**Background**

We sell construction kits to toy shops, schools and parents. Buyers ask for a solar-powered wheeled robot kit: a child of eight or older builds a robot figure with a head, arms and four wheels, charges it in the sun and lets it drive. The same pieces should build other models afterwards. We are a toy moulder and buy in electrical and metal parts.

**Goals**

- Drives straight at 0.15 m/s or more on a level floor and climbs a 10 degree ramp without tipping.
- Clears 5 mm of rug pile.
- Runs on 2.4 V at a mean 0.45 W, for 2.5 hours from a full charge, indoors as well as in the sun.
- Recharges from flat in 5 hours of full sun.
- The solar surface can be set by hand anywhere from level to 50 degrees, and stays there.
- No single push fit that the child makes needs more than 30 N, on or off. Building needs no tools.

**Constraints**

- Volume: 100,000 kits a year.
- Built size at most 250 mm wide, 210 mm long and 215 mm high, with the solar surface at any angle, so that it stands on a shelf.
- Mass at most 450 g.
- Use: dry rooms and dry open air, 0 to 40 °C.
- Safety to EN 71-1 and EN IEC 62115. Any batteries must be out of reach without a tool, and no cell that must not be charged may end up on charge.
- Factory cost at most 11 US dollars, packing included.
- Our moulds open in two plates with at most two side slides, and we cannot mould two colours in one piece.

---

**What the robot has to do**

I budget 340 g at the start. The pieces as drawn add up to about 388 g, so I use that for the loads.

- Ramp: 0.388 kg × 9.81 × sin 10° × 18 mm wheel radius = 12 mN m. With 4 mN m allowed for rolling drag, the axle needs 16 mN m.
- Energy: 0.45 W × 2.5 h = 1.1 Wh.
- Hands: a child makes over a hundred push fits, so their force matters as much as their strength.

**Decisions: power from the sun**

1. **A battery between sun and motor.** Panels wired straight to the motor would be cheaper, but the robot would stop indoors. Two AAA NiMH cells give 2.4 V × 0.6 Ah = 1.44 Wh, or 3.2 h at 0.45 W.

2. **A welded pack, not a cell holder.** In a holder, a child could put alkaline cells on charge. The pack has its own plug. Its box opens only with a screwdriver, by two captive screws from below.

3. **Two panels in series.** One stock 75 mm panel gives 2.5 V and 0.22 A. The full pack stands at 2.87 V, so one panel, or two in parallel, could not fill it without a boost converter. Two in series give 5 V. Cost decides for a plain series-transistor charger and no speed control for the motor. The charger stops at 2.87 V, and lower when warm.

4. **Panels side by side on a mast.** Each frame is 94 mm square and their centres are 128 mm apart, which makes 222 mm of width. They sit behind the head and turn about a cross axis 139 mm up.

**Decisions: a frame that a child can take apart**

5. **One grid.** Nodes are 32 mm apart. A short tube is 21 mm and a connector 11 mm, so a long tube of 53 mm equals two short ones and a connector. Five connector shapes, 47 in all, and 54 tubes make the frame, arms, ears and rack.

6. **Cross-shaped pegs.** A round peg 0.08 mm tight would stretch the 6.5 mm bore by 1.2%. Taken as a thin ring of polypropylene (1,300 MPa), that is 16 MPa of hoop stress and 5.7 MPa on the peg. Over 133 mm² at a friction of 0.28 it takes about 200 N. So only two arms of the peg are tight, at 6.58 mm, and the other two stand clear at 6.3 mm. The tube springs oval, and I estimate 15 N.

7. **Keys in the short tubes.** Four keys run in the peg's flutes, so the mast cannot swivel. Two white tubes have no keys and turn stiffly on the mast's pegs: they are the tilt joint. Each gives about 50 mN m by estimate, 100 together. Even if all 102 g of panels and rack lay at the cells, 23.5 mm from the axis, they would ask only 24 mN m.

8. **A moulded tray in the middle.** A chassis of tubes alone would need more connectors and offer few places to build on. The tray, 79 × 118 mm, has 26 pegs on each face and takes 16 posts. Its pitch is 12.8 mm, so five pitches equal the 64 mm between the nodes of a long tube.

9. **Arms as right-angled trusses.** Each runs 64 mm down to the elbow and 64 mm up to the hand, at 45 degrees. That puts the hands 90.5 mm ahead of the shoulders, over the front axle. The tray's first pitch is 13.7 mm to suit.

**Decisions: the drive**

10. **Rear wheels driven.** The centre of mass lies about 65 mm behind the front axle, so the rear wheels carry 65 / 103 = 63% of the weight.

11. **A size 130 brushed motor and 49 to 1.** The motor gives 0.52 mN m at 0.2 A. A crown stage (34/10) and one spur stage (38/10) give 12.9 to 1 and less than 7 mN m, which is too little. A second spur stage makes 49 to 1: 0.52 × 49 × 0.7 = 18 mN m, against 16. A third would bring the robot down to 0.05 m/s.

12. **Motor lengthwise.** A crosswise motor would save the crown gear, but its short case would need another hold against turning about the axle. The long case reaches two pegs 64 mm ahead of the axle. At stall they take 45 mN m / 64 mm = 0.7 N.

13. **Gears and bearings.** At stall the output gear's teeth carry 45 / 9.5 = 4.7 N. Over 3 mm of width at module 0.5, with a tooth form factor of 0.35, that is about 9 MPa, little for nylon. The output shaft is a 3 mm stainless hexagon. Acetal drive shafts are pressed on its ends, and their 7 mm hubs run in 7.15 mm bores in the case.

14. **One wheel for five places.** It is 36 mm across. The gear case hangs 12 mm below the axle, which leaves 6 mm to the floor. Elbow connectors carry the front axle, with their free pegs turned rearward: those of straight connectors would hang 13.1 mm below it and leave 4.9 mm, 0.1 mm too little. The fifth wheel hangs on the chest from the same mould.

15. **A latching cut-out for motor and lamp.** Without it a flat pack would run on until its weaker cell reversed and leaked. A jammed motor draws 0.4 A, below the 0.5 A fuse, and would keep heating in its closed case. So a small microcontroller behind the switch opens a transistor at 2.0 V, 1.0 V a cell: with the better cell at 1.2 V, the weaker still has 0.8 V. It also opens after 2 s above 0.25 A. Driving and the lamp take up to 0.22 A, and a jam at 2.0 V still draws 0.4 × 2.0 / 2.4 = 0.33 A. On a full pack a jam puts 0.48 A × 2.87 V × 2 s = 2.8 J into the motor, which warms its 17 g by less than 1 K. Switching off resets the cut-out.

**Making**

At this volume all the kit's own plastic pieces are injection moulded, mostly with 1.2 mm walls to hold the mass.

- Tubes: polypropylene; two slides form the bore, so core pins size the fit.
- Connectors: ABS, two plates. A peg along the mould's pull is parallel for only 2.6 mm, then drafted.
- Tray: ABS, two plates that part at its web.
- Wheels and bushes: a split ring forms the groove or waist.
- Axles, bushes, slotted pins and drive shafts: acetal, for low friction and spring.
- Head, panel cases, box, gear case and lamp: ABS shells. The face's screen and eyes are separate pieces because of their colours.
- Gears: acetal runs against nylon in every mesh.
- Output shaft: sawn from drawn bar. Board: etched FR4.
- Bought: panels, motor, pack, switch, LED, resistor, sockets, plugs, gear pins, screws, ties and leads, and the fuse and the parts of charger and cut-out, which are not drawn.

**Leads**

Four pairs end in moulded plugs behind the box: two panels, motor and lamp. Panel plugs are 3.5 mm and load plugs 2.5 mm, so neither fits the other's socket. Two of one size may change places without harm. The panel leads hang in a slack bow for the tilt. Turns round posts, or a tie, keep tugs off the solder.

**Assembly**

At the factory:

1. Build the gearbox and press on its drive shafts.
2. Solder and close the panels.
3. Cement the face and screw the head shut.
4. Fit board and pack, snap the cover on and drive its screws.
5. Close the lamp.

By the child:

1. Push the posts on the tray, then the gearbox between its lower rails.
2. Fit the front axle, bushes and wheels.
3. Fit the upper rails, the box and the cross bars.
4. Thread the hand shaft and slide the arms on.
5. Add chest wheel, head, ears and lamp.
6. Put the panels on their rack and the rack on the mast, and plug in.

To renew the pack, unplug the leads, take off the panel rack and the head, lift the box off its rails and undo the two screws.

**Check against the brief**

- Speed 0.15 m/s: 0.17 m/s calculated with 4 mN m of drag; to be tested. Driving straight: both rear wheels turn with one shaft; how far the robot strays is to be tested too.
- Ramp of 10 degrees: torque met, 18 against 16 mN m. Tipping met: it goes over backwards at about 22 degrees, or about 19 with the panels turned fully back. Grip to be tested: the hard wheels need a friction of about 0.3 with that drag. If they slip, the rear pair must get rubber tyres, which are not in the model yet.
- Floor clearance 5 mm: met, 6 mm under the gear case.
- Supply 2.4 V: met. Mean 0.45 W: to be tested.
- Run of 2.5 h: 3.2 h at 0.45 W and full capacity; to be tested.
- Recharge in 5 h: 0.6 Ah × 1.2 for losses / 0.22 A = 3.3 h, estimated; to be tested.
- Solar surface from level to 50 degrees: met, up to 61. Holding: to be tested on worn tubes.
- Push fits up to 30 N: estimated at 10 to 25 N each; to be tested. A panel has four, so pressed square it may take 80 N, and the head with its two 40 N. Both should be rocked on. Pressed square they miss the limit, and so do the lower rails with the gearbox, at 60 N on four posts. Upper rails, cross bars, rack ends and the second half of the rack go on two tubes at once: 2 × 15 = 30 N, but 50 N where the fit is 0.05 mm tighter, a miss too. The building guide must show all of these worked on and off peg by peg, at up to 25 N a peg; whether children manage that is to be tested. The misses stay open until the pegs and sockets are eased or the buyer, still to be asked, accepts that way of fitting. The force of the box's four jaws on the rails has yet to be worked out.
- Building without tools: met.
- Size: met, 222 mm wide and, at the worst panel angles, about 185 long and 190 high.
- Mass 450 g: met by estimate, 388 g, though above my own budget.
- 0 to 40 °C: to be tested, above all the closed box in the sun.
- Safety: battery access, wrong cells, a flat pack and a jammed motor are dealt with by design. The cut-out's limits are to be tested on a flat pack and a held wheel, and the standards are to be tested.
- Cost: not costed. Shared pieces, one wheel mould, the plain charger and stock electrical parts serve it; the cut-out adds to it. Before release, parts, moulding, assembly and packing have to be priced and summed against the 11 US dollars.
- Moulds: met, two slides at most and one colour a piece.

Trade-offs that I accept: the arms cannot move once built. The tray's first pitch breaks the grid.

design.py (build123d, millimetres) builds the pieces and their assembly, and ends with product, the parts list, where each made piece names the folder of its shop programs. Its other words: bodies: what moves as one, the first standing still; joins: how the copies of a body hold; joints: a tree, each at 0 in the pose drawn; stops: copies that meet at the end of a range; couples: gears, screws, belts and cables; rolls: how it runs on the floor; cables: drawn only; order: each copy with the way it comes from, and how far; show: about six seconds of the product at work; along: threaded on before the wire is fixed; in_place: wound, tied or threaded where it sits; yearly: how many are made in a year; spec: the ratings, loads, sizes and flows of such a product; drives: what moves each axis. Part 1 of 2:

FILE: design.py
import math
from functools import cache

from build123d import *


# ---- Mouldings
WALL = 1.2
RIB = 1.0  # at its tip
DRAFT = 0.6  # degrees
GRIP_DRAFT = 1.2  # beside the land of a peg, socket or bearing
SHUT_OFF = 3  # where the halves of a mould shut on each other
PLAY = 0.1
LEAD_IN = 0.3

# ---- The kit's system of tubes, pegs and cross holes
CUBE = 11  # across a connector's flats
BALL = 13.8
TUBE_D = 8.8
TUBE_BORE = 6.5
SHORT_TUBE = 21
STEP = SHORT_TUBE + CUBE  # from node to node on a short tube
LONG_TUBE = 2 * STEP - CUBE
PITCH = 2 * STEP / 5  # between the tray's pegs: a long tube, pushed home, spans five
# A peg is a cross. Two arms are 0.08 tight and two stand clear, so the tube springs oval: 15 N on or off, 25 N at 0.05 more
PEG_D = 6.58
PEG_RELIEF = 6.3  # over the two clear arms
PEG_ARM = 2.8
PEG_L = 7.6
PEG_NOSE = 1.1
PEG_GRIP = PEG_L - PEG_NOSE
PEG_CAP = (5.3, 1.3)  # closes the flutes at the tip, and is small enough to pass a tube's keys
FLUTE_R = 0.5
KEY_CREST = 5.4  # four keys in a short tube run in the flutes, so that no connector turns on it
KEY_PLAY = 0.05  # on each flank
GRIP_LAND = 2.6  # pegs and sockets along a mould's pull are parallel for this length
PEG_SOCKET_DEPTH = PEG_L + 0.4
STIFF_SOCKET = 6.55  # in the head, the panels, the gear case and the lamp, whose walls give less than a tube's: 10 to 20 N
PEG_CORE = 2  # in pegs along a mould's pull
HOLE_D = 5.68  # at its waist
RECESS_D = 7.2
RECESS_DEPTH = 0.9
CROSS = 5.4  # over the arms of a cross axle
CROSS_ARM = 2
CROSS_TIP_R = 0.6
CROSS_ROOT_R = 0.4
CROSS_PLAY = 0.1  # cross holes in wheels and bushes are this much larger than the axle
CROSS_GRIP = 0.08  # but for two pads, which are this much closer than two of its tips and spring apart
WHEEL_PAD = 1  # length along the axle: a wheel goes on with 25 N, a bush with 16
BUSH_PAD = 2
PAD_RAMP = 1
AXLE_L = 125
AXLE_PLAY = 0.25  # at each bush
BUSH_D = 9.2
BUSH_L = 5
BUSH_WAIST = 7.8
BUSH_GROOVE = 2
BUSH_NOTCH = (1.2, 0.5)
PIN_D = 5.76  # a slotted pin springs 0.08 in at the waist of a cross hole
PIN_BORE = 3.4
PIN_SLOT = (8.5, 1.2)
PIN_BARB = 6.4
PIN_RAMP = 35  # degrees, on the barb's back: a pinch pulls it out
PIN_PROUD = 0.2  # of the hole's face
PIN_COLLAR = 6.9
SPACER_D = 8.4
SPACER_HOLE = 3.6

# ---- Wheel
WHEEL_D = 36
WHEEL_W = 9.6
WHEEL_FACE_R = 15.3
WHEEL_CREST = 2.6  # from the middle plane
WHEEL_GROOVE_R = 14.6
WHEEL_HOLE_R = 8
WHEEL_POCKET = (4.6, 13.1)  # from each centre line, and outer radius
WHEEL_WEB = 1.6
WHEEL_SLIT = 11.2  # one bar of the cross hole runs on to this length
SCALLOPS = 20
SCALLOP_AT = 16.8
SCALLOP_R = 4
SCALLOP_DEPTH = 1.1

# ---- Tray
TRAY_PEGS = (6, 9)
TRAY_BEAM = 15
TRAY_H = 17
TRAY_WALL = 1.2
TRAY_R = 6.5
TRAY_INNER_R = 2.5
TRAY_COLLAR = 3.6  # between an upper and a lower post

# ---- Frame: y counts from the front axle
POST_X = PITCH * (TRAY_PEGS[0] - 1) / 2
ARM_SLOPE = 45
ARM_REACH = 4 * STEP * math.cos(math.radians(ARM_SLOPE))  # from the shoulders, over row 7, to the hands, over the front row
ROW = [0, *(ARM_REACH + PITCH * (k - 7) for k in range(1, TRAY_PEGS[1]))]
AXLE_Z = WHEEL_D / 2
TRAY_Z = AXLE_Z + CUBE / 2 + SHORT_TUBE + TRAY_COLLAR / 2
RAIL_Z = 2 * TRAY_Z - AXLE_Z
YOKE_Z = RAIL_Z + STEP
TILT_Z = YOKE_Z + STEP
ARM_X = 52.5
FRONT_WHEEL_X = 56.5
REAR_WHEEL_X = 53.5
TILT = 30
TILT_RANGE = (-97.5, 31)
CHEST_SWING = 22
SPACER_L = ARM_X - POST_X - CUBE
PIN_ENDS = (-WHEEL_W - PIN_PROUD, CUBE + PIN_PROUD)
SHOULDER_PIN_ENDS = [way * (SPACER_L / 2 + CUBE + PIN_PROUD) for way in (-1, 1)]

# ---- Screws: pan-head tapping screws ST2.2
SCREW_D = 2.2
SCREW_L = 6.5
LONG_SCREW_L = 22
SCREW_HEAD = (4.2, 1.8)
PILOT_D = 1.75
CLEAR_D = 2.5
BOSS_D = 4.4
WELL_D = 4.5  # round a sunk head

# ---- Head, about the middle of its seam
HEAD_AT = (0, (ROW[1] + ROW[2]) / 2, YOKE_Z + 32.8)
HEAD_W = 71
HEAD_FRONT = 23
HEAD_REAR = 26
HEAD_UP = 27
HEAD_DOWN = 22.3
HEAD_CORNER = (19, 16)  # upper and lower
HEAD_EDGE = (10, 15)  # front and rear
HEAD_DRAFT = 1
CROWN = (44, 24, 1.3)
CROWN_HOLES = [(-4, 0), (4, 0)]
FOOT = (19.5, 25.5)
FOOT_X = 17
FOOT_TAPER = 10
FOOT_Z = YOKE_Z + CUBE / 2 - HEAD_AT[2]
NECK_SOCKETS = [(0, ROW[1] - HEAD_AT[1]), (0, ROW[2] - HEAD_AT[1])]
CHEEK_SLOT = (4, 4)
CHEEK_SLOTS = [(-23.5, -16), (23.5, -16)]
EAR_SEAT_X = 36.6
EAR_SEAT_D = 13
FACE = (57, 38.5, 12)  # width, height, corner
FACE_GAP = 0.1
FACE_SKIRT = 4.6
FACE_TONGUE = (61, 14)
BEZEL_W = 4.2
BEZEL_H = 3
SCREEN_T = 1
SCREEN_PEGS = [(-12, -9), (12, -9)]  # pegs set screen and lenses, and take their gates
FACE_PEG_D = 2.2
EYES = [(-12.6, 11.3), (12.6, 11.3)]
EYE_D = 25.6
EYE_H = 4.2
LENS_D = 16
LENS_Z = 2.4
LENS_T = 1
LENS_RISE = 0.7
SMILE = [(-4.6, -6.9), (0.5, -8), (5.6, -4.8)]
SMILE_W = 3.4
SMILE_H = 0.5

# ---- Solar panel, about the middle of its cells' face
FRAME_W = 94
FRAME_R = 16
FRAME_EDGE = 3.8
FRAME_SEAM = -6.3
WINDOW = 71
BEAD = (53, 3, 1)  # length, width, height
BEAD_AT = 41.5
BACK_Z = -9.6
BACK_EDGE = 2.2
RACK_DROP = 23.5  # from the cells to the rack's middle plane
FRAME_SCREWS = [(x, y) for x in (-40.6, 40.6) for y in (-23, 23)]
PANEL_SOCKETS = [(x, y) for x in (-STEP, STEP) for y in (-STEP, STEP)]
PANEL_LEAD_HOLE = 4
LEAD_POSTS = [(0, -9), (0, 9)]  # each lead takes a turn round one, so that a tug spares its pad
LEAD_POST_D = 5
PANEL_W = 75
PANEL_T = 1.6
PANEL_PADS = [(0, -20), (0, 20)]
STRIPS = 5
STRIP_PITCH = 16.6
STRIP_GAP = 2.4
STRIP_T = 0.3
BUSBAR_X = -3
BUSBAR_W = 2.6
RIBBON_W = 0.8
FINGER_W = 0.25
FINGER_PITCH = 3.5

# ---- Blue box, about the middle of its end plates' lower edges
BOX_W = 92
BOX_D = 57
BOX_AT = (0, ROW[8] - (CUBE + BOX_D) / 2 - 0.3, RAIL_Z + CUBE / 2)
BOX_H = 22.5
BOX_BULGE = 4.5  # the front stands ahead of the end plates
BOX_R = 5
BOX_SEAM = 7
CATCH_Y = (-9.5, 14.5)
CATCH_WINDOW = (6.4, 3)
CATCH_Z = 1.5
CATCH_BARB = 0.45
VENT_AT = (-41.3, 0)
VENT = (2.6, 8)
CLIP_Y = (-24, 10.7)  # jaws that snap under the rails from between them
CLIP_L = 10
CLIP_T = 1.2
CLIP_BARB = 0.7
CRADLE = (4.5, 7)  # opposite each jaw a fixed rib reaches so far beyond the rail and so far down
BOX_TAB = (4, 4)  # width and depth; with the rear jaws it sets the box along the rails
BOX_SCREWS = [(x, -14.5) for x in (-41, 41)]  # from below, one at each end wall: the cover comes off only with a tool, to renew the pack
COVER_SCREW = (16, 10.2, 1.5)  # captive: length, and length and diameter of its neck
KEEPER_D = 1.9  # the thread cuts through this hole once, and then cannot drop back
COVER_BOSS = BOX_H - WALL - SCREW_L  # where the cover's bosses meet the base's
COVER_SEAT = COVER_BOSS - COVER_SCREW[1] + PLAY  # under the screws' heads

# ---- Board, switch, pack and plugs, in the box's coordinates
BOARD_X = (-31, 31)
BOARD_Y = (-6, 27)
BOARD_T = 1.2
BOARD_R = 2
BOARD_Z = 14.1
BOARD_HOLES = [(-27, 23), (27, 23), (-9, -2)]
BOARD_HOLE_D = 2.4
# The panels' sockets are the standard 3.5 x 1.35 board type. Its origin is the centre pin's terminal; its switch contact is unused
DC_SOCKET_PIN = 1.3  # centre pin
DC_SOCKET_MOUTH = 3.9  # opening for the plug
DC_SOCKET_WIDE = 6.4  # body width
DC_SOCKET_HIGH = 6.5  # height of the front block
DC_SOCKET_BLOCK = 2.5  # length of the front block
DC_SOCKET_LEN = 11.5  # body length
DC_SOCKET_FRONT = 10.8  # from the origin to the front face
DC_SOCKET_AXIS = 3.6  # the plug's axis below the board
DC_SOCKET_DEEP = 8.5  # depth that the plug enters
DC_SOCKET_SLEEVE = 5  # from the origin forward to the sleeve's terminal
DC_SOCKET_SIDE = [3.3, 2.5]  # the switch's terminal: sideways, forward
DC_SOCKET_TAB = [1.6, 0.3, 3]  # terminals: width, thickness, length
DC_SOCKET_SLOT = (2, 0.8)  # plated, in the board
# Barrel sockets hang under the board, well below the arch. Neither size takes the other's plug, and the two of one size may change places
# Tabs, the centre pin's first: how far to the side, how far behind the mouth, and their turn
PANEL_JACK = {"barrel": 3.5, "pin": DC_SOCKET_PIN, "body": (DC_SOCKET_WIDE, DC_SOCKET_LEN, DC_SOCKET_HIGH), "axis": DC_SOCKET_AXIS, "deep": DC_SOCKET_DEEP, "grip": 6.5, "hole": DC_SOCKET_SLOT,
              "tabs": ((0, DC_SOCKET_FRONT, 0), (0, DC_SOCKET_FRONT - DC_SOCKET_SLEEVE, 0), (DC_SOCKET_SIDE[0], DC_SOCKET_FRONT - DC_SOCKET_SIDE[1], 90))}
LOAD_JACK = {"barrel": 2.5, "pin": 0.7, "body": (5, 9.5, 5), "axis": 2.6, "deep": 7, "grip": 5.5, "hole": (1.3, 1.3), "tabs": ((0, 8.8, 0), (0, 4.5, 0))}
JACK_PITCH = 14
JACKS = [((k - 1.5) * JACK_PITCH, jack) for k, jack in enumerate((PANEL_JACK, PANEL_JACK, LOAD_JACK, LOAD_JACK))]  # right panel, left panel, motor, lamp
JACK_Y = BOARD_Y[1] + 1  # their mouths
JACK_TAB = (1, 0.3, 3)  # of the small sockets
PLUG_COLLAR = 1  # of the barrel, outside the socket
PLUG_L = 20  # the moulded grip stands out behind the arch
SOCKET_AT = (-24.5, 6)  # the pack's; middle of its pins
SOCKET = (5.9, 7.6, 4.8)  # JST PH, side entry
SOCKET_MOUTH = 6.25  # from the pins
SOCKET_PITCH = 2
SOCKET_PIN_HOLE = 0.75
PLUG = (4.9, 4.6, 3.8)
PLUG_GRIP = (5.8, 2.2, 4.5)
SWITCH_AT = (0, 0)  # behind the head, under the gap between the panels at any tilt
SWITCH = (8.5, 3.7, 3.5)
SWITCH_LEVER = (2, 1.5, 5)  # along and across its travel, and height
SWITCH_TRAVEL = 2
SWITCH_PINS = (-2.5, 0, 2.5)
SWITCH_PIN_HOLE = 0.9
SLIDER = (4.5, 7, 6)  # along and across its travel, and height over the cover
SLIDER_FLANGE = (13, 10)  # under the cover
PACK_AT = (0, -19, WALL)
PACK = (45.5, 21.2, 10.8)  # two HR03 cells, welded together in a sleeve: no other cell can be put in and charged
PACK_PLAY = 0.3
PACK_RIBS = (-13, 13)

# ---- Gearbox, about the rear axle: its x runs rearward, its y up, its z to the robot's left
CASE_X = (-72, 17)
CASE_H = 24
CASE_W = 34
CASE_R = 2.5
CASE_SEAM = 13
CASE_SOCKET_X = ROW[3] - ROW[8]
CASE_SOCKET_D = 9.8
CASE_SLOT = (7.8, 2.4, 5)  # for the motor's leads: height above the axle, and size
CASE_SCREWS = [(-34.3, -7.2), (-34.3, 7.2), (12.6, 0)]
MODULE = 0.5  # all gearing
PRESSURE_ANGLE = 20
SHIFT = 0.3  # plus on pinions, minus on wheels
BACKLASH = 0.1
PINION_TEETH = 10
WHEEL_TEETH = 38
CROWN_TEETH = 34
SPUR_RATIO = WHEEL_TEETH / PINION_TEETH
CROWN_RATIO = CROWN_TEETH / PINION_TEETH
IDLER_X = -MODULE * (PINION_TEETH + WHEEL_TEETH) / 2
CROWN_X = 2 * IDLER_X
OUTPUT_Z = (-15.3, -12.2, -9.2)  # hub, wheel
IDLER_Z = (-12.8, -8.6, -6.1)  # pinion, wheel
CROWN_Z = (-9.2, -5.3, -4.1, -3.35, -2.25)  # pinion, disc, ring, teeth
CROWN_RING = (8.2, 9.4)
HUB_D = 3.9
HUB_TOP = 4
END_PLAY = 0.5
GEAR_PIN = (2, 30)  # ISO 2338
GEAR_PIN_Z = -15.2
GEAR_BORE = 2.15
HEX = 3
HEX_GRIP = 0.05
HEX_L = 50
HEX_CLEAR = 4.4  # in the case's walls: the corners touch nothing
COUPLER_D = 7  # the drive shafts' round hubs are the gearbox's journals
COUPLER_BORE = 7.15
JOURNAL_D = 5.5
MOTOR_X = -37.5  # front of the can
MOTOR = (20.1, 15.1, 25)  # size 130
MOTOR_CAP = 5
MOTOR_BOSS = (6.1, 1.6)
MOTOR_REAR_BOSS = (10, 2)
MOTOR_SHAFT = (2, 9.5)
MOTOR_TABS = 7.8
TIE_X = -68.4  # a tie on the leads bears on the front wall
PINION_AT = 2.2  # from the can
PINION_L = 4.5

# ---- Lamp: the capsule in the left hand
LAMP_D = 19.4
LAMP_L = 29.5
LAMP_NECK = 1.5
LAMP_NOSE = 6
LAMP_RIM = 2.8
LED_Z = 18
LED = (5, 5.8, 8.6)  # body, flange, height
LED_LEGS = (2.5, 4)  # pitch, length
RESISTOR = (1.8, 3.4, 0.6)  # in the lamp, under the LED's plus leg: diameter, body, each lead
LAMP_LEAD_R = 6.2
WIRE_D = 1

RIGHT, BACK, UP = Vector(1, 0, 0), Vector(0, 1, 0), Vector(0, 0, 1)
LEAN = math.tan(math.radians(DRAFT))
GRIP_LEAN = math.tan(math.radians(GRIP_DRAFT))
ON_FLOOR = (Align.CENTER, Align.CENTER, Align.MIN)


# ---- Features that many pieces share
def post(places, d, tip, root, mode=Mode.ADD, lean=LEAN):
    """Round bosses or cored holes along z: d across at the tip, wider by their draft at the root."""
    length = abs(root - tip)
    with Locations(*[Location((x, y, tip), (0 if root > tip else 180, 0, 0)) for x, y in places]):
        if lean:
            Cone(d / 2, d / 2 + lean * length, length, align=ON_FLOOR, mode=mode)
        else:
            Cylinder(d / 2, length, align=ON_FLOOR, mode=mode)


def bore(places, d, start, end):
    """Plain holes along z."""
    post(places, d, start, end, Mode.SUBTRACT, 0)


def pilots(places, mouth, floor):
    """Cored holes for tapping screws, at their size half way down the thread."""
    post(places, PILOT_D - 2 * LEAN * (abs(floor - mouth) - SCREW_L / 2), floor, mouth, Mode.SUBTRACT)


def lead_in(places, d, mouth, way):
    """Chamfers the mouths of holes that open toward way along z."""
    post(places, d - 0.2, mouth - way * (LEAD_IN + 0.1), mouth, Mode.SUBTRACT, 1)


def flutes(plane):
    """What makes a round peg a cross: four flutes, and the relief of the two arms along x."""
    with BuildSketch(plane) as section:
        with GridLocations(PEG_ARM + PEG_D, PEG_ARM + PEG_D, 2, 2):
            RectangleRounded(PEG_D, PEG_D, FLUTE_R)
        with BuildSketch(mode=Mode.ADD):
            Rectangle(2 * PEG_D, PEG_ARM)
            Circle(PEG_RELIEF / 2, mode=Mode.SUBTRACT)
        Circle(PEG_D / 2 + 0.2, mode=Mode.INTERSECT)
    return section.sketch


@cache
def upright_peg(root, tip):
    """A peg along z: parallel at its root, with draft beyond. Its flutes run out at the tip"""
    land = root + GRIP_LAND
    with BuildPart() as body:
        post([(0, 0)], PEG_D, land, root, lean=0)
        post([(0, 0)], PEG_D - 2 * GRIP_LEAN * (tip - land), tip, land, lean=GRIP_LEAN)
        fillet(body.edges().sort_by(Axis.Z)[-1], PEG_NOSE / 2)
        extrude(flutes(Plane.XY.offset(root)), GRIP_LAND, mode=Mode.SUBTRACT)
        extrude(flutes(Plane.XY.offset(land)), tip - land, taper=-DRAFT, mode=Mode.SUBTRACT)
    return body.part


def peg_sockets(places, mouth, floor, land_from=PEG_GRIP - GRIP_LAND):
    """Sockets for pegs along z, with a parallel land that grips, draft on each side of it and a lead-in."""
    way = math.copysign(1, floor - mouth)
    first, last = mouth + way * land_from, mouth + way * (land_from + GRIP_LAND)
    post(places, STIFF_SOCKET, first, mouth, Mode.SUBTRACT, GRIP_LEAN)
    bore(places, STIFF_SOCKET, first, last)
    post(places, STIFF_SOCKET - 2 * GRIP_LEAN * abs(floor - last), floor, last, Mode.SUBTRACT, GRIP_LEAN)
    lead_in(places, STIFF_SOCKET + 0.1, mouth, -way)


def block(places, size, root, tip, r=0, mode=Mode.ADD, taper=DRAFT):
    """Rounded blocks or pockets along z: of that size at the root, narrower by their draft at the tip."""
    with BuildSketch() as outline:
        RectangleRounded(*size, r) if r else Rectangle(*size)
    solid = extrude(outline.sketch, abs(tip - root), taper=taper, mode=Mode.PRIVATE)
    with Locations(*[Location((x, y, root), (0 if tip > root else 180, 0, 0)) for x, y in places]):
        add(solid, mode=mode)


def rib(places, size, tip, root, mode=Mode.ADD):
    """Ribs along z, of that size at the tip."""
    block(places, [s + 2 * LEAN * abs(tip - root) for s in size], root, tip, mode=mode)


@cache
def pan(size, r, rim, floor, edge, inset=0):
    """The outside of a shell from its rim to its floor; with an inset, the room in it."""
    way = 1 if floor > rim else -1
    with BuildPart() as body:
        block([(0, 0)], [s - 2 * inset for s in size], rim, floor - way * inset, r - inset)
        fillet(body.faces().sort_by(Axis.Z)[-1 if way > 0 else 0].edges(), edge - inset)
    return body.part


def cross_section(plane, larger=0, long=CROSS):
    """The section of a cross axle, or of a hole for it, whose bar along x may run on."""
    with BuildSketch(plane) as section:
        Rectangle(long + larger, CROSS_ARM + larger)
        Rectangle(CROSS_ARM + larger, CROSS + 2 * larger)
        fillet([v for v in section.vertices() if math.hypot(v.X, v.Y) > CROSS_ARM], CROSS_TIP_R)
        fillet([v for v in section.vertices() if math.hypot(v.X, v.Y) < CROSS_ARM], CROSS_ROOT_R)
    return section.sketch


def grip_pads(length):
    """Two ramped pads in a cross hole, which bear on the axle's tips along y."""
    tip, land = (CROSS - CROSS_GRIP) / 2, length / 2
    with BuildPart() as pads:
        with BuildSketch(Plane.YZ):
            Polygon((tip + 0.3, -land - PAD_RAMP), (tip + 0.3, land + PAD_RAMP), (tip, land), (tip, -land), align=None)
            mirror(about=Plane.YZ)
        extrude(amount=CROSS_ARM / 2 + CROSS_PLAY, both=True)
    return pads.part


def turned(profile, axis=Axis.Z, mode=Mode.ADD):
    """Revolves a polygon: (radius, z) about z, or (x, radius) about x."""
    with BuildSketch(Plane.XZ if axis == Axis.Z else Plane.XY) as section:
        Polygon(*profile, align=None)
    revolve(section.sketch, axis, mode=mode)


# ---- Connectors: the cross hole lies along z, the pegs point round it from +x
@cache
def peg():
    with BuildPart() as body:
        with BuildSketch(Plane.YZ.offset(CUBE / 2 - PLAY)):
            Circle(PEG_D / 2)
        extrude(amount=PEG_L + PLAY)
        fillet(body.edges().sort_by(Axis.X)[-1], PEG_NOSE)
        extrude(flutes(Plane.YZ.offset(CUBE / 2 - PLAY)), PEG_L + PLAY, mode=Mode.SUBTRACT)
        with BuildPart() as cap:
            with BuildSketch(Plane.YZ.offset(CUBE / 2 + PEG_L)):
                Circle(PEG_CAP[0] / 2)
            extrude(amount=-PEG_CAP[1])
            chamfer(cap.edges().sort_by(Axis.X)[-1], PEG_NOSE / 2)
    return body.part


def connector(angles, third_peg=False):
    half = CUBE / 2
    with BuildPart() as body:
        with BuildSketch():
            Rectangle(CUBE, CUBE)
        extrude(amount=half, both=True, taper=DRAFT)
        Sphere(BALL / 2, rotation=(0, 0, 45), mode=Mode.INTERSECT)
        with Locations(*[Rotation(0, 0, angle) for angle in angles]):
            add(peg())
        if third_peg:
            add(upright_peg(half, half + PEG_L))
            post([(0, 0)], HOLE_D - 0.2, half - 2, -half, Mode.SUBTRACT)  # cored from below
            post([(0, 0)], PEG_CORE, half - 2, half + PEG_L, Mode.SUBTRACT)
        else:
            for way in (-1, 1):
                post([(0, 0)], HOLE_D, 0, way * half, Mode.SUBTRACT)
                bore([(0, 0)], RECESS_D, way * (half - RECESS_DEPTH), way * half)
                lead_in([(0, 0)], HOLE_D - 0.3, way * (half - RECESS_DEPTH), way)
    return body.part


def make_straight_connector():
    return connector((0, 180))


def make_elbow_connector():
    return connector((0, 90))


def make_tee_connector():
    return connector((0, 90, 180))


def make_corner_connector():
    return connector((0, 90), third_peg=True)


def make_four_way_connector():
    return connector((0, 90, 180), third_peg=True)


def tube(length, keyed=False):
    """Along x. Each half of the bore has a lead-in, is parallel over the peg and has draft beyond."""
    end, r = length / 2, TUBE_BORE / 2
    land = end - PEG_GRIP
    with BuildPart() as body:
        turned([(0, r - LEAN * land), (land, r), (end - LEAD_IN, r), (end, r + LEAD_IN), (end, TUBE_D / 2), (0, TUBE_D / 2)], Axis.X)
        if keyed:
            with BuildPart():
                with BuildSketch(Plane.YZ):
                    with GridLocations(PEG_ARM + 2 * KEY_PLAY + PEG_D, PEG_ARM + 2 * KEY_PLAY + PEG_D, 2, 2):
                        Rectangle(PEG_D, PEG_D)
                extrude(amount=end)
                crest, nose = KEY_CREST / 2, end - LEAD_IN
                turned([(0, crest - LEAN * nose), (nose - 0.8, crest), (nose, r), (nose, r + 0.4), (0, r + 0.4)], Axis.X, Mode.INTERSECT)
        mirror(about=Plane.YZ)
    return body.part


def make_short_tube():
    return tube(SHORT_TUBE, keyed=True)


def make_tilt_tube():
    """Without keys, it turns stiffly on the mast's pegs: 50 N mm each, against 16 from the panels' weight"""
    return tube(SHORT_TUBE)


def make_long_tube():
    return tube(LONG_TUBE)


def pin_bore(end):
    """The taper bore of the shank that ends at x = end."""
    depth = math.copysign(PIN_SLOT[0] + 0.3, end)
    return [(end - depth, 0), (end - depth, PIN_BORE / 2), (end, PIN_BORE / 2 + 0.1), (end, 0)]


def slotted_pin(collar_d, collar_l, ends):
    """Along x: a collar, and each way a split shank whose barb snaps into a cross hole's recess and ramps out again."""
    with BuildPart() as body:
        for end in ends:
            way, barb = math.copysign(1, end), abs(end) - PIN_PROUD - RECESS_DEPTH - 0.05
            crest = barb + (PIN_BARB - PIN_D) / 2 / math.tan(math.radians(PIN_RAMP))
            half = [(0, 0), (0, collar_d / 2), (collar_l / 2 - 0.05, collar_d / 2), (collar_l / 2, PIN_D / 2), (barb, PIN_D / 2), (crest, PIN_BARB / 2), (crest + 0.1, PIN_BARB / 2), (abs(end), PIN_D / 2 - 0.1), (abs(end), 0)]
            turned([(way * x, r) for x, r in half], Axis.X)
            turned(pin_bore(end), Axis.X, Mode.SUBTRACT)
            with BuildSketch(Plane.YZ.offset(way * (barb - 0.05))) as trim:  # the barb is oval, so that it passes the hole once the slot closes
                Circle(PIN_BARB)
                Ellipse(PIN_BARB / 2 + 0.1, PIN_D / 2 - 0.05, mode=Mode.SUBTRACT)
            extrude(trim.sketch, 2 * RECESS_DEPTH, dir=RIGHT * way, mode=Mode.SUBTRACT)
        with BuildSketch():
            with Locations(*[(end, 0) for end in ends]):
                SlotOverall(2 * PIN_SLOT[0], PIN_SLOT[1])
        extrude(amount=PIN_BARB, both=True, mode=Mode.SUBTRACT)
    return body.part


def make_pin():
    with BuildPart() as body:
        add(slotted_pin(PIN_COLLAR, 2 * (RECESS_DEPTH - PLAY), PIN_ENDS))
        with Locations((0, PIN_BARB / 2 + 1, 0)):  # a flat on the collar sinks the gate's scar
            Box(2 * RECESS_DEPTH, 2, PIN_COLLAR, mode=Mode.SUBTRACT)
    return body.part


def make_shoulder_pin():
    with BuildPart() as body:
        add(slotted_pin(SPACER_D, SPACER_L - PLAY, SHOULDER_PIN_ENDS))
        for way in (-1, 1):
            post([(0, 0)], SPACER_HOLE, 0, way * SPACER_D, Mode.SUBTRACT)
    return body.part


# ---- Running gear
def make_cross_axle():
    with BuildPart() as body:
        extrude(cross_section(Plane.YZ), AXLE_L / 2, both=True)
        chamfer([edge for face in body.faces().filter_by(Axis.X) for edge in face.edges()], LEAD_IN)
    return body.part


def make_bush():
    r, end = BUSH_D / 2, BUSH_L / 2
    half = [(BUSH_WAIST / 2, BUSH_GROOVE / 5), (r - 0.2, BUSH_GROOVE / 2), (r, BUSH_GROOVE / 2 + 0.3), (r, end - 0.3), (r - 0.3, end), (0, end)]
    with BuildPart() as body:
        turned([(x, -z) for x, z in reversed(half)] + half)
        extrude(cross_section(Plane.XY, CROSS_PLAY, CROSS + 0.4), end, both=True, mode=Mode.SUBTRACT)
        add(grip_pads(BUSH_PAD))
        for way in (-1, 1):
            lead_in([(0, 0)], CROSS, way * end, way)
            with Locations(*[Location((0, 0, way * end), (0, 0, angle)) for angle in (0, 90)]):
                Box(r + CROSS / 2 - 0.6, BUSH_NOTCH[0], 2 * BUSH_NOTCH[1], mode=Mode.SUBTRACT)
    return body.part


def make_wheel():
    r, face = WHEEL_D / 2, WHEEL_W / 2
    with BuildPart() as body:
        with BuildSketch(Plane.XZ):
            with BuildLine():
                Polyline((WHEEL_GROOVE_R, 0), (0, 0), (0, face), (WHEEL_FACE_R, face), (r - 0.4, WHEEL_CREST + 0.7))
                ThreePointArc((r - 0.4, WHEEL_CREST + 0.7), (r, WHEEL_CREST), (r - 0.4, WHEEL_CREST - 0.7))
                Polyline((r - 0.4, WHEEL_CREST - 0.7), (WHEEL_GROOVE_R, 0.7), (WHEEL_GROOVE_R, 0))
            make_face()
        revolve(axis=Axis.Z)
        with Locations((0, 0, face - SCALLOP_DEPTH + SCALLOP_R)), PolarLocations(SCALLOP_AT, SCALLOPS, 180 / SCALLOPS):
            Sphere(SCALLOP_R, rotation=(0, 90, 0), mode=Mode.SUBTRACT)
        with BuildSketch(Plane.XY.offset(WHEEL_WEB / 2)) as pockets:
            Circle(WHEEL_POCKET[1])
            Rectangle(WHEEL_D, 2 * WHEEL_POCKET[0], mode=Mode.SUBTRACT)
            Rectangle(2 * WHEEL_POCKET[0], WHEEL_D, mode=Mode.SUBTRACT)
            fillet(pockets.vertices(), 0.8)
        extrude(amount=face, taper=-DRAFT, mode=Mode.SUBTRACT)
        holes = [(WHEEL_HOLE_R, 0), (0, WHEEL_HOLE_R), (-WHEEL_HOLE_R, 0), (0, -WHEEL_HOLE_R)]
        post(holes, HOLE_D, 0, face, Mode.SUBTRACT)
        bore(holes, RECESS_D, face - RECESS_DEPTH, face)
        diagonal = Plane.XY.rotated((0, 0, -45))
        extrude(cross_section(diagonal, CROSS_PLAY, WHEEL_SLIT), face, taper=-DRAFT, mode=Mode.SUBTRACT)
        lead_in([(0, 0)], CROSS, face, 1)
        mirror(about=Plane.XY)
        add(grip_pads(WHEEL_PAD), rotation=(0, 0, -45))
    return body.part


def make_drive_shaft():
    """Along x from the gearbox's middle: a hub that the factory presses on the hexagon and that runs in the case, a journal and a cross end."""
    start, collar, seat, end = CASE_W / 2 + 0.3, POST_X - CUBE / 2 - 0.2, REAR_WHEEL_X - WHEEL_W / 2, REAR_WHEEL_X + WHEEL_W / 2
    with BuildPart() as body:
        extrude(cross_section(Plane.YZ.offset(seat)), end - seat)
        chamfer(body.faces().sort_by(Axis.X)[-1].edges(), LEAD_IN)
        turned([(start, 0), (start + 0.1, COUPLER_D / 2), (collar - 0.1, COUPLER_D / 2), (collar, JOURNAL_D / 2), (seat, JOURNAL_D / 2), (seat, 0)], Axis.X)
        with BuildSketch(Plane.YZ.offset(start)):  # socket
            RegularPolygon((HEX - HEX_GRIP) / 2, 6, major_radius=False)
        extrude(amount=HEX_L / 2 - start, mode=Mode.SUBTRACT)
        turned([(start, 0), (start, HEX / 2 + 0.6), (start + 0.8, HEX / 2 - 0.2), (HEX_L / 2, HEX / 2 - 0.1), (seat - 1.5, HEX / 2 - 0.3), (seat - 1.5, 0)], Axis.X, Mode.SUBTRACT)
    return body.part


def tray_pegs():
    across, along = TRAY_PEGS
    return [(i * PITCH - POST_X, ROW[k] - ROW[-1] / 2) for i in range(across) for k in range(along) if i in (0, across - 1) or k in (0, along - 1)]


def make_tray():
    outer, inner = ([span + way * TRAY_BEAM for span in (2 * POST_X, ROW[-1])] for way in (1, -1))
    top, middle, wall = TRAY_H / 2, [(0, 0)], TRAY_WALL
    with BuildPart() as stud:
        post(middle, TUBE_D, TRAY_COLLAR / 2, WALL / 2, lean=GRIP_LEAN)
        add(upright_peg(TRAY_COLLAR / 2, top))
    with BuildPart() as body:
        block(middle, outer, 0, top, TRAY_R)
        block(middle, [s - 2 * wall + 2 * LEAN * top for s in outer], top, WALL / 2, TRAY_R - wall, Mode.SUBTRACT)
        block(middle, [s + 2 * wall for s in inner], WALL / 2, top, TRAY_INNER_R + wall)
        block(middle, [s + 2 * LEAN * top for s in inner], top, 0, TRAY_INNER_R, Mode.SUBTRACT)
        with Locations(*tray_pegs()):
            add(stud.part)
        post(tray_pegs(), PEG_CORE, 0, top, Mode.SUBTRACT)
        mirror(about=Plane.XY)
    return body.part


# ---- Head
@cache
def head_body(height, inset=0):
    """Half of the head from its seam up, or down for a negative height; with an inset, the room in it."""
    w, top = HEAD_W / 2 - inset, abs(height) - inset
    lean = top * math.tan(math.radians(HEAD_DRAFT))
    with BuildPart() as body:
        with BuildSketch(Plane.XZ.offset(HEAD_FRONT - inset)) as front:
            Polygon((-w, 0), (w, 0), (w - lean, top), (lean - w, top), align=None)
            fillet(front.vertices().group_by(Axis.Y)[-1], HEAD_CORNER[height < 0] - inset)
        extrude(amount=HEAD_FRONT + HEAD_REAR - 2 * inset, dir=BACK)
        draft(body.faces().filter_by(Axis.Y), Plane.XY, HEAD_DRAFT)
        for end, radius in zip((0, -1), HEAD_EDGE):
            fillet([e for e in body.faces().sort_by(Axis.Y)[end].edges() if e.center().Z > 1], radius - inset)
        if height < 0:
            mirror(about=Plane.XY, mode=Mode.REPLACE)
    return body.part


def face_opening(way):
    """The face's notch in the upper (way 1) or lower half."""
    w, h = FACE[0] / 2 + FACE_GAP + 0.35, FACE[1] / 2 + FACE_GAP
    top = w - h * math.tan(math.radians(SHUT_OFF))
    with BuildPart() as notch:
        with BuildSketch(Plane.XZ.offset(HEAD_FRONT - FACE_SKIRT - 2)) as outline:
            Polygon((-w, 0), (w, 0), (top, way * h), (-top, way * h), align=None)
            fillet(outline.vertices().group_by(Axis.Y)[-1 if way > 0 else 0], FACE[2] + FACE_GAP)
        extrude(amount=12, dir=-BACK)
    return notch.part


def head_half(height):
    """What both halves share: the shell, the face's opening and grooves, and the seats of the ear pins."""
    way, front = math.copysign(1, height), -HEAD_FRONT
    groove = (front + FACE_SKIRT - WALL - PLAY, front + FACE_SKIRT + PLAY)
    ear_rib = EAR_SEAT_X - WHEEL_W + RECESS_DEPTH + RIB / 2 + PLAY
    with BuildPart() as ribs:
        cheek = FACE[0] / 2 + 5
        rib([(x, groove[0] - 3) for x in (-cheek, cheek)], (10, 6), 0, height)
        rib([(x, groove[1] + RIB / 2) for x in (-cheek, cheek)], (12, RIB), 0, height)
        rib([(x, 0) for x in (-ear_rib, ear_rib)], (RIB, PIN_D + 4), 0, height)
        add(head_body(height, WALL / 2), mode=Mode.INTERSECT)
    with BuildPart() as half:
        add(head_body(height))
        for side in (-1, 1):
            turned([(side * (HEAD_W / 2 - 1), 0), (side * (HEAD_W / 2 - 1), EAR_SEAT_D / 2 + 0.5), (side * (EAR_SEAT_X - 0.1), EAR_SEAT_D / 2), (side * EAR_SEAT_X, 0)], Axis.X)
        split(bisect_by=Plane.XY, keep=Keep.TOP if way > 0 else Keep.BOTTOM)
        add(head_body(height, WALL), mode=Mode.SUBTRACT)
        add(ribs.part)
        add(face_opening(way), mode=Mode.SUBTRACT)
        Cylinder(HOLE_D / 2, 2 * HEAD_W, rotation=(0, 90, 0), mode=Mode.SUBTRACT)
        with Locations((-EAR_SEAT_X, 0, 0), (EAR_SEAT_X, 0, 0)):
            Cylinder(RECESS_D / 2, 2 * RECESS_DEPTH, rotation=(0, 90, 0), mode=Mode.SUBTRACT)
    return half.part


def make_head_top():
    top = HEAD_UP + CROWN[2]
    with BuildPart() as body:
        add(head_half(HEAD_UP))
        with BuildPart() as crown:
            block([(0, 0)], CROWN[:2], HEAD_UP - 1, top, CROWN[1] / 2 - 2, taper=8)
            fillet(crown.faces().sort_by(Axis.Z)[-1].edges(), 0.9)
        block([(0, 0)], [s - 5 for s in CROWN[:2]], HEAD_UP - WALL - 1, top - WALL, CROWN[1] / 2 - 4, Mode.SUBTRACT, 10)
        post(CROWN_HOLES, WELL_D + 2 * RIB, 0, top - WALL)
        rib([(0, 0)], (3, 2.4), 0, top - WALL)
        post(CROWN_HOLES, WELL_D, WALL, top, Mode.SUBTRACT, 0.009)
        lead_in(CROWN_HOLES, WELL_D + 0.5, top, 1)
        bore(CROWN_HOLES, CLEAR_D, 0, WALL)
    return body.part


def make_head_bottom():
    floor, feet = WALL - HEAD_DOWN, [(-FOOT_X, 0), (FOOT_X, 0)]
    with BuildPart() as body:
        add(head_half(-HEAD_DOWN))
        with BuildPart() as pads:
            block(feet, FOOT, floor + 2.5, FOOT_Z, 4.2, taper=FOOT_TAPER)
            fillet(pads.edges().group_by(Axis.Z)[0], 1.2)
            add(head_body(-HEAD_DOWN, WALL / 2), mode=Mode.SUBTRACT)
        block(feet, [s - 2 * WALL + 0.1 for s in FOOT], floor + 3, FOOT_Z + WALL, 3.2, Mode.SUBTRACT, FOOT_TAPER)
        post(NECK_SOCKETS, TUBE_D, FOOT_Z, -HEAD_DOWN)
        post(NECK_SOCKETS, TUBE_D - 0.2, FOOT_Z + PEG_SOCKET_DEPTH + WALL, floor)
        post(CROWN_HOLES, BOSS_D - 0.2, 0, floor)
        rib([(0, 0)], (2 * CROWN_HOLES[1][0], RIB), -2, floor)
        peg_sockets(NECK_SOCKETS, FOOT_Z, FOOT_Z + PEG_SOCKET_DEPTH)
        block(CHEEK_SLOTS, CHEEK_SLOT, -HEAD_DOWN, floor + 5, 0.5, Mode.SUBTRACT)
        pilots(CROWN_HOLES, 0, -SCREW_L)
        post(CROWN_HOLES, 2, -SCREW_L - WALL, -HEAD_DOWN, Mode.SUBTRACT)
        with BuildPart():  # two fingers set the top half on the rear wall
            rear = HEAD_REAR - WALL
            rib([(-12, rear - 1), (12, rear - 1)], (RIB, 3), 0, floor)
            add(head_body(-HEAD_DOWN, WALL / 2), mode=Mode.INTERSECT)
            block([(-12, rear - 1.3), (12, rear - 1.3)], (RIB, 2.4), 0, 2, taper=2)
    return body.part


def screen_outline(plane, smaller=0):
    with BuildSketch(plane) as outline:
        RectangleRounded(FACE[0] - 2 * (BEZEL_W + smaller), FACE[1] - 2 * (BEZEL_W + smaller), FACE[2] - BEZEL_W - smaller)
        split(bisect_by=Plane.XZ.offset(-EYES[0][1]), keep=Keep.TOP)
        with Locations(*EYES):
            Circle(EYE_D / 2 + smaller + 0.05, mode=Mode.SUBTRACT)
        fillet([v for v in outline.vertices() if v.Y > 0], 0.7 - smaller)
    return outline.sketch


def make_face_plate():
    """z points out of the face, from the plane of the head's front."""
    floor = PLAY + WALL
    with BuildPart() as body:
        with BuildPart() as skirt:
            block([(0, 0)], FACE[:2], -FACE_SKIRT, PLAY, FACE[2])
            block([(0, 0)], FACE_TONGUE, -FACE_SKIRT, WALL - FACE_SKIRT)
            block([(0, 0)], [s - 2 * WALL for s in FACE[:2]], -FACE_SKIRT, PLAY, FACE[2] - WALL, Mode.SUBTRACT)
            post(EYES, EYE_D + 0.4, PLAY, -FACE_SKIRT, Mode.SUBTRACT, 0.07)
        with BuildPart() as bezel:
            shrunk = (FACE_SKIRT + PLAY) * LEAN
            block([(0, 0)], [s - 2 * shrunk for s in FACE[:2]], PLAY, BEZEL_H, FACE[2] - shrunk)
            fillet(bezel.faces().sort_by(Axis.Z)[-1].edges(), 1.5)
        extrude(screen_outline(Plane.XY.offset(floor)), BEZEL_H, mode=Mode.SUBTRACT)
        with BuildPart() as rim:
            post(EYES[:1], EYE_D - 0.1, EYE_H, PLAY)
            fillet(rim.faces().sort_by(Axis.Z)[-1].edges(), 0.8)
            mirror(about=Plane.YZ)
        bore(EYES, LENS_D + 2 * PLAY, LENS_Z, EYE_H)
        lead_in(EYES, LENS_D + 2 * PLAY, EYE_H, 1)
        post(EYES, EYE_D - 2 * WALL - 1, LENS_Z - WALL, PLAY, Mode.SUBTRACT, 0.2)  # cored from behind
        bore(EYES + SCREEN_PEGS, FACE_PEG_D + 2 * PLAY, PLAY, LENS_Z)
        with BuildPart():  # behind the eyes the skirt has its draft the other way
            block([(0, 0)], [s - 2 * PLAY for s in FACE[:2]], LENS_Z - WALL, -FACE_SKIRT, FACE[2] - PLAY)
            block([(0, 0)], [s - 2 * WALL for s in FACE[:2]], -FACE_SKIRT, LENS_Z - WALL, FACE[2] - WALL, Mode.SUBTRACT)
    return body.part


def make_face_screen():
    with BuildPart() as body:
        extrude(screen_outline(Plane.XY, PLAY), SCREEN_T)
        with BuildSketch(Plane.XY.offset(SCREEN_T)):
            SlotArc(Edge.make_three_point_arc(*SMILE), SMILE_W)
        extrude(amount=SMILE_H, taper=30)
        post(SCREEN_PEGS, FACE_PEG_D - 0.1, -WALL, 0, lean=0.05)
    return body.part


def make_eye_lens():
    r = LENS_D / 2
    with BuildPart() as body:
        with BuildSketch(Plane.XZ):
            with BuildLine():
                Polyline((0, LENS_T + LENS_RISE), (0, 0), (r, 0), (r, LENS_T))
                TangentArc((0, LENS_T + LENS_RISE), (r, LENS_T), tangent=(1, 0))
            make_face()
        revolve(axis=Axis.Z)
        post([(0, 0)], FACE_PEG_D - 0.1, -WALL, 0, lean=0.05)
    return body.part


# ---- Solar panels
def frame_body(inset=0):
    return pan((FRAME_W, FRAME_W), FRAME_R, FRAME_SEAM, WALL, FRAME_EDGE, inset)


def back_body(inset=0):
    return pan((FRAME_W, FRAME_W), FRAME_R, FRAME_SEAM, BACK_Z, BACK_EDGE, inset)


def make_panel_frame():
    length, width, height = BEAD
    with BuildPart() as bead:
        with BuildSketch():
            SlotOverall(length, width)
        extrude(amount=height, taper=15)
        fillet(bead.faces().sort_by(Axis.Z)[-1].edges(), 0.9)
    with BuildPart() as body:
        add(frame_body())
        add(frame_body(WALL), mode=Mode.SUBTRACT)
        with BuildPart():
            for angle in range(0, 360, 90):
                with Locations(Rotation(0, 0, angle) * Pos(0, BEAD_AT, WALL)):
                    add(bead.part)
        block([(0, 0)], (WINDOW + 0.8, WINDOW + 0.8), WALL, 0, mode=Mode.SUBTRACT, taper=18)
        edge = PANEL_W / 2 + 2 * PLAY + RIB / 2  # ribs round the panel
        rib([(-edge, 0), (edge, 0)], (RIB, 30), -PANEL_T, 0)
        rib([(0, -edge), (0, edge)], (30, RIB), -PANEL_T, 0)
        post(FRAME_SCREWS, BOSS_D, FRAME_SEAM, WALL / 2)
        pilots(FRAME_SCREWS, FRAME_SEAM, -0.1)
    return body.part


def make_panel_back():
    floor, wall, mouth = BACK_Z + RIB, FRAME_W / 2 - WALL, CUBE / 2 - RACK_DROP
    with BuildPart() as support:  # bears the panel and sets the frame on the back
        with BuildSketch(Plane.XZ):
            Polygon((30, floor - 0.3), (wall - 0.5, floor - 0.3), (wall + 0.6, FRAME_SEAM - 1), (wall + 0.6, FRAME_SEAM), (wall - PLAY, FRAME_SEAM), (wall - LEAD_IN, FRAME_SEAM + 2),
                    (PANEL_W / 2 + 2, FRAME_SEAM + 2), (PANEL_W / 2 - 0.2, -PANEL_T), (33, -PANEL_T), align=None)
        extrude(amount=RIB, both=True)
        rib([(FRAME_W / 2 - 10, 0)], (25, RIB), -PANEL_T, BACK_Z, Mode.INTERSECT)
    with BuildPart() as body:
        add(back_body())
        add(back_body(RIB), mode=Mode.SUBTRACT)
        with Locations(*[Rotation(0, 0, angle) * Pos(0, y, 0) for angle in range(0, 360, 90) for y in (-14, 14)]):
            add(support.part)
        post(PANEL_SOCKETS, TUBE_D, mouth, BACK_Z)
        peg_sockets(PANEL_SOCKETS, mouth, BACK_Z, LEAD_IN)
        post(FRAME_SCREWS, WELL_D + 2 * RIB + 0.2, FRAME_SEAM, floor)
        post(FRAME_SCREWS, WELL_D + 0.1, FRAME_SEAM - WALL, BACK_Z, Mode.SUBTRACT)
        bore(FRAME_SCREWS, CLEAR_D, FRAME_SEAM - WALL, FRAME_SEAM)
        bore([(0, 0)], PANEL_LEAD_HOLE, BACK_Z, floor)
        post(LEAD_POSTS, LEAD_POST_D, -PANEL_T - 2 * PLAY, floor)
        post(LEAD_POSTS, LEAD_POST_D - 2 * RIB - 0.1, floor, -PANEL_T, Mode.SUBTRACT)
    return body.part


def strip_rows():
    """Lower and upper edge of each silicon strip."""
    limit, half = PANEL_W / 2 - 1, (STRIP_PITCH - STRIP_GAP) / 2
    return [(max(y - half, -limit), min(y + half, limit)) for y in ((k - (STRIPS - 1) / 2) * STRIP_PITCH for k in range(STRIPS))]


def strip_outline(conductors):
    with BuildSketch(Plane.XY.offset(-STRIP_T)) as outline:
        for low, high in strip_rows():
            with Locations((0, (low + high) / 2)):
                with Locations((BUSBAR_X if conductors else 0, 0)):
                    Rectangle(BUSBAR_W if conductors else PANEL_W - 2, high - low)
                if conductors:
                    with GridLocations(0, FINGER_PITCH, 1, round((high - low) / FINGER_PITCH)):
                        Rectangle(PANEL_W - 4, FINGER_W)
        if conductors:
            with Locations((BUSBAR_X, 0)):
                Rectangle(RIBBON_W, PANEL_W - 2)
    return outline.sketch


def make_solar_panel():
    with BuildPart() as body:
        with BuildSketch():
            RectangleRounded(PANEL_W, PANEL_W, 1.5)
        extrude(amount=-PANEL_T)
        extrude(strip_outline(False), STRIP_T, mode=Mode.SUBTRACT)
        extrude(strip_outline(True), STRIP_T, mode=Mode.SUBTRACT)
        post(PANEL_PADS, 4, -PANEL_T - 0.4, -PANEL_T, lean=1)  # solder pads
    return body.part


def make_solar_cells():
    with BuildPart() as body:
        extrude(strip_outline(False), STRIP_T)
        extrude(strip_outline(True), STRIP_T, mode=Mode.SUBTRACT)
    return body.part


def make_solar_conductors():
    with BuildPart() as body:
        extrude(strip_outline(True), STRIP_T)
    return body.part


# ---- Blue box
BOX_BODY = (BOX_W - 2 * WALL - 2 * PLAY, BOX_D + BOX_BULGE)  # between the end plates
BOARD_TOP = BOARD_Z + BOARD_T
CLIP_NOSE = -CUBE / 2 - math.sqrt(CLIP_BARB * (TUBE_D - CLIP_BARB))  # where a jaw's barb lies on its rail
CLIP_WINDOW = (3, CLIP_L + 1.2)  # in the floor over each barb
CLIP_WINDOWS = [(way * (POST_X - TUBE_D / 2 - 0.47 + CLIP_WINDOW[0] / 2), y) for way in (-1, 1) for y in CLIP_Y]


def box_body(tip, inset=0):
    """The part of the box between its end plates, from the seam to the height tip."""
    with BuildPart() as body:
        block([(0, -BOX_BULGE / 2)], [s - 2 * inset for s in BOX_BODY], BOX_SEAM, tip, BOX_R - inset)
        block([(0, BOX_D / 4)], (BOX_BODY[0] - 2 * inset, BOX_D / 2 - 2 * inset), BOX_SEAM, tip, WALL + 0.5 - inset)
        if not inset:
            fillet(body.faces().sort_by(Axis.Z)[-1 if tip > BOX_SEAM else 0].edges(), 0.8)
    return body.part


def box_gap():
    """The room for the base between the cover's end plates."""
    with BuildPart() as gap:
        block([(0, 0)], (BOX_W - 2 * WALL + 0.1, BOX_W), 0, BOX_SEAM)
    return gap.part


def socket_notches():
    with BuildPart() as notches:
        for x, jack in JACKS:
            block([(x, BOX_D / 2)], (jack["body"][0] + 1.4, 6), BOX_SEAM, BOARD_Z + LEAD_IN, taper=SHUT_OFF)
    return notches.part


def make_box_cover():
    roof, inner = BOX_H - WALL, BOX_W - 2 * WALL + 0.1
    with BuildPart() as body:
        block([(0, 0)], (BOX_W, BOX_D), 0, BOX_H, 0.6)
        fillet(body.faces().sort_by(Axis.Z)[-1].edges(), 0.3)
        add(box_body(BOX_H))
        add(box_gap(), mode=Mode.SUBTRACT)
        block([(0, -0.1)], (inner - 2 * BOX_SEAM * LEAN, BOX_D - 2 * WALL - 0.4), BOX_SEAM, roof, 1, Mode.SUBTRACT)
        add(box_body(roof, WALL), mode=Mode.SUBTRACT)
        with Locations(*[(x, y, CATCH_Z + CATCH_WINDOW[1] / 2) for x in (-BOX_W / 2, BOX_W / 2) for y in CATCH_Y]):
            Box(4 * WALL, *CATCH_WINDOW, mode=Mode.SUBTRACT)
        with BuildSketch(Plane.XY.offset(roof)):
            with Locations(VENT_AT):
                RectangleRounded(*VENT, 0.8)
            with Locations(SWITCH_AT):
                RectangleRounded(SLIDER[1] + 0.8, SLIDER[0] + SWITCH_TRAVEL + 1, 0.8)
        extrude(amount=WALL, mode=Mode.SUBTRACT)
        add(socket_notches(), mode=Mode.SUBTRACT)
        rib([(x, PACK_AT[1]) for x in PACK_RIBS], (RIB, PACK[1] - PACK[2] + 2), PACK_AT[2] + PACK[2] + PACK_PLAY, roof)  # hold the pack down
        post(BOX_SCREWS, BOSS_D, COVER_BOSS, roof)
        pilots(BOX_SCREWS, COVER_BOSS, roof)
    return body.part

def make_box_base():
    rail = -CUBE / 2  # height of the rails' axes
    r = TUBE_D / 2
    with BuildPart() as cradle:  # bears on top of its rail and outside it
        with BuildSketch(Plane.XZ):
            Polygon((1, 0), (-r - CRADLE[0], 0), (-r - CLIP_T - LEAD_IN, -CRADLE[1]), (-r - LEAD_IN, -CRADLE[1]), (-r - PLAY / 2, rail), (-r, rail + 1), (-1.5, rail + r), (1, rail + r), align=None)
            with Locations((0, rail)):
                Circle(r, mode=Mode.SUBTRACT)
        extrude(amount=WALL, both=True)
        block([(0, 0)], (4 * TUBE_D, WALL + 0.1), 0, -CUBE, mode=Mode.INTERSECT)
    with BuildPart() as hook:  # a jaw, about its rail
        with BuildSketch(Plane.XZ):
            Polygon((r + 0.4, 0), (r + 0.05, rail), (r - CLIP_BARB + 0.05, CLIP_NOSE), (r + 0.1, CLIP_NOSE - 1.4), (r + CLIP_T + 0.1, CLIP_NOSE - 1.4), (r + CLIP_T + 0.6, 0), align=None)
        extrude(amount=CLIP_L, both=True)
        block([(0, 0)], (2 * TUBE_D, CLIP_L), 0, -CUBE, mode=Mode.INTERSECT)
    with BuildPart() as barb:
        x = BOX_BODY[0] / 2
        with BuildSketch(Plane.XZ):
            Polygon((x - 0.5, CATCH_Z - 0.5), (x + PLAY + CATCH_BARB, CATCH_Z + PLAY + CATCH_BARB), (x + PLAY + CATCH_BARB, CATCH_Z + 0.8), (x - 0.5, CATCH_Z + CATCH_WINDOW[1] + 1), align=None)
        extrude(amount=CATCH_WINDOW[0] / 2 - LEAD_IN, both=True)
    with BuildPart() as body:
        add(box_body(0))
        add(box_body(WALL, WALL), mode=Mode.SUBTRACT)
        with Locations(*[Location((0, y, 0), (0, 0, angle)) for angle in (0, 180) for y in CATCH_Y]):
            add(barb.part)
        with Locations(*[Location((x, y, 0), (0, 0, angle)) for x, angle in ((-POST_X, 0), (POST_X, 180)) for y in CLIP_Y]):
            add(hook.part)
            add(cradle.part)
        block(CLIP_WINDOWS, CLIP_WINDOW, WALL, 0, mode=Mode.SUBTRACT, taper=SHUT_OFF)
        block([(x, ROW[7] + CUBE / 2 + LEAD_IN + WALL / 2 - BOX_AT[1]) for x in (-POST_X, POST_X)], (BOX_TAB[0], WALL), WALL, -BOX_TAB[1])
        post(BOARD_HOLES, BOSS_D, BOARD_Z, WALL)
        pilots(BOARD_HOLES, BOARD_Z, BOARD_Z - SCREW_L)
        post(BOARD_HOLES, 2.2, BOARD_Z - SCREW_L - WALL, 0, Mode.SUBTRACT)
        post(BOX_SCREWS, WELL_D + 2 * RIB + 0.1, BOX_SEAM, WALL)  # the screws' wells are one with the end walls
        post(BOX_SCREWS, CLEAR_D + 2 * RIB + 0.4, COVER_BOSS, BOX_SEAM)
        post(BOX_SCREWS, WELL_D, COVER_SEAT, 0, Mode.SUBTRACT)
        post(BOX_SCREWS, CLEAR_D, COVER_SEAT + WALL, COVER_BOSS, Mode.SUBTRACT)  # takes the thread when a screw is undone
        bore(BOX_SCREWS, KEEPER_D, COVER_SEAT, COVER_SEAT + WALL)
        (x, y), top = (s / 2 + PACK_PLAY for s in PACK[:2]), BOX_SEAM - 2 * PLAY  # ribs round the pack
        rib([(way * (x + RIB / 2), PACK_AT[1] + side * PACK[1] / 4) for way in (-1, 1) for side in (-1, 1)], (RIB, 4), top, WALL)
        rib([(at, PACK_AT[1] + side * (y + WALL)) for at in PACK_RIBS for side in (-1, 1)], (RIB, 2 * WALL), top, WALL)
    return body.part


def socket_pins():
    return [(SOCKET_AT[0], SOCKET_AT[1] + way * SOCKET_PITCH / 2) for way in (1, -1)]


def jack_tabs(x, jack):
    """Where a socket's terminals pass the board, and how they are turned."""
    return [((x + side, JACK_Y - behind), turn) for side, behind, turn in jack["tabs"]]


def make_board():
    with BuildPart() as body:
        with BuildSketch():
            with Locations((sum(BOARD_X) / 2, sum(BOARD_Y) / 2)):
                RectangleRounded(BOARD_X[1] - BOARD_X[0], BOARD_Y[1] - BOARD_Y[0], BOARD_R)
        extrude(amount=BOARD_T)
        bore(BOARD_HOLES, BOARD_HOLE_D, 0, BOARD_T)
        bore(socket_pins(), SOCKET_PIN_HOLE, 0, BOARD_T)
        with BuildSketch():
            for x, jack in JACKS:
                length, width = jack["hole"]
                with Locations(*[Location(at, turn) for at, turn in jack_tabs(x, jack)]):
                    SlotOverall(length, width) if length > width else Circle(width / 2)
        extrude(amount=BOARD_T, mode=Mode.SUBTRACT)
        bore([(SWITCH_AT[0], SWITCH_AT[1] + y) for y in SWITCH_PINS], SWITCH_PIN_HOLE, 0, BOARD_T)
    return body.part


def barrel_socket(jack):
    """Its mouth at z = 0 looks along +z; the board lies on its +y side."""
    (width, length, height), axis = jack["body"], jack["axis"]
    with BuildPart() as body:
        with Locations((0, axis, 0)):
            Box(width, height, length, align=(Align.CENTER, Align.MAX, Align.MAX))
        bore([(0, 0)], jack["barrel"] + 0.4, -jack["deep"], 0)
        post([(0, 0)], jack["pin"], -1, -jack["deep"], lean=0)
        with Locations(*[(0, axis + JACK_TAB[2] / 2, -behind) for _, behind, _ in jack["tabs"]]):
            Box(JACK_TAB[0], JACK_TAB[2], JACK_TAB[1])
    return body.part


def barrel_plug(jack):
    r, grip, deep, pin = jack["barrel"] / 2, jack["grip"] / 2, jack["deep"], (jack["pin"] - 0.015) / 2
    waist, tail = PLUG_COLLAR + 0.75 * PLUG_L, PLUG_COLLAR + PLUG_L
    with BuildPart() as body:
        turned([(0, 0), (pin, 0), (pin, 0.3 - deep), (pin + 0.2, -deep), (r - 0.3, -deep), (r, 0.3 - deep), (r, PLUG_COLLAR), (grip, PLUG_COLLAR), (grip, waist), (grip - 1, waist + 0.5), (1.6, tail), (0, tail)])
    return body.part


def make_panel_socket():
    back = DC_SOCKET_LEN - DC_SOCKET_FRONT
    with BuildPart() as body:
        with Locations((0, DC_SOCKET_BLOCK / 2 - DC_SOCKET_FRONT, DC_SOCKET_HIGH / 2)):
            Box(DC_SOCKET_WIDE, DC_SOCKET_BLOCK, DC_SOCKET_HIGH)
        with Locations((0, back, DC_SOCKET_AXIS / 2)):
            Box(DC_SOCKET_WIDE, DC_SOCKET_LEN - 1, DC_SOCKET_AXIS, align=(Align.CENTER, Align.MAX, Align.CENTER))
        with Locations(Location((0, back, DC_SOCKET_AXIS), (90, 0, 0))):
            Cylinder(0.9 * (DC_SOCKET_HIGH - DC_SOCKET_AXIS), DC_SOCKET_LEN - 1, align=(Align.CENTER, Align.CENTER, Align.MIN))  # round back
        with Locations(Location((0, -DC_SOCKET_FRONT, DC_SOCKET_AXIS), (90, 0, 0))):
            Cylinder(DC_SOCKET_MOUTH / 2, DC_SOCKET_DEEP, align=(Align.CENTER, Align.CENTER, Align.MAX), mode=Mode.SUBTRACT)
        side, ahead = DC_SOCKET_SIDE
        with Locations((side, -ahead, 0)):
            Box(2 * DC_SOCKET_TAB[1], DC_SOCKET_TAB[0], 2 * DC_SOCKET_TAB[2], mode=Mode.SUBTRACT)  # room for the switch's terminal
    return body.part


def make_panel_socket_metal():
    wide, thick, long = DC_SOCKET_TAB
    side, ahead = DC_SOCKET_SIDE
    with BuildPart() as metal:
        with Locations(Location((0, DC_SOCKET_DEEP - DC_SOCKET_FRONT, DC_SOCKET_AXIS), (90, 0, 0))):
            Cylinder(DC_SOCKET_PIN / 2, DC_SOCKET_DEEP - 1, align=(Align.CENTER, Align.CENTER, Align.MIN))
            fillet(metal.edges().group_by(Axis.Y)[0], 0.3 * DC_SOCKET_PIN)
        with Locations((0, 0, -long / 2), (0, -DC_SOCKET_SLEEVE, -long / 2)):
            Box(wide, thick, long)
        with Locations((side, -ahead, 0)):
            Box(thick, wide, 2 * long)
    return metal.part


def make_load_socket():
    return barrel_socket(LOAD_JACK)


def make_panel_plug():
    return barrel_plug(PANEL_JACK)


def make_load_plug():
    return barrel_plug(LOAD_JACK)
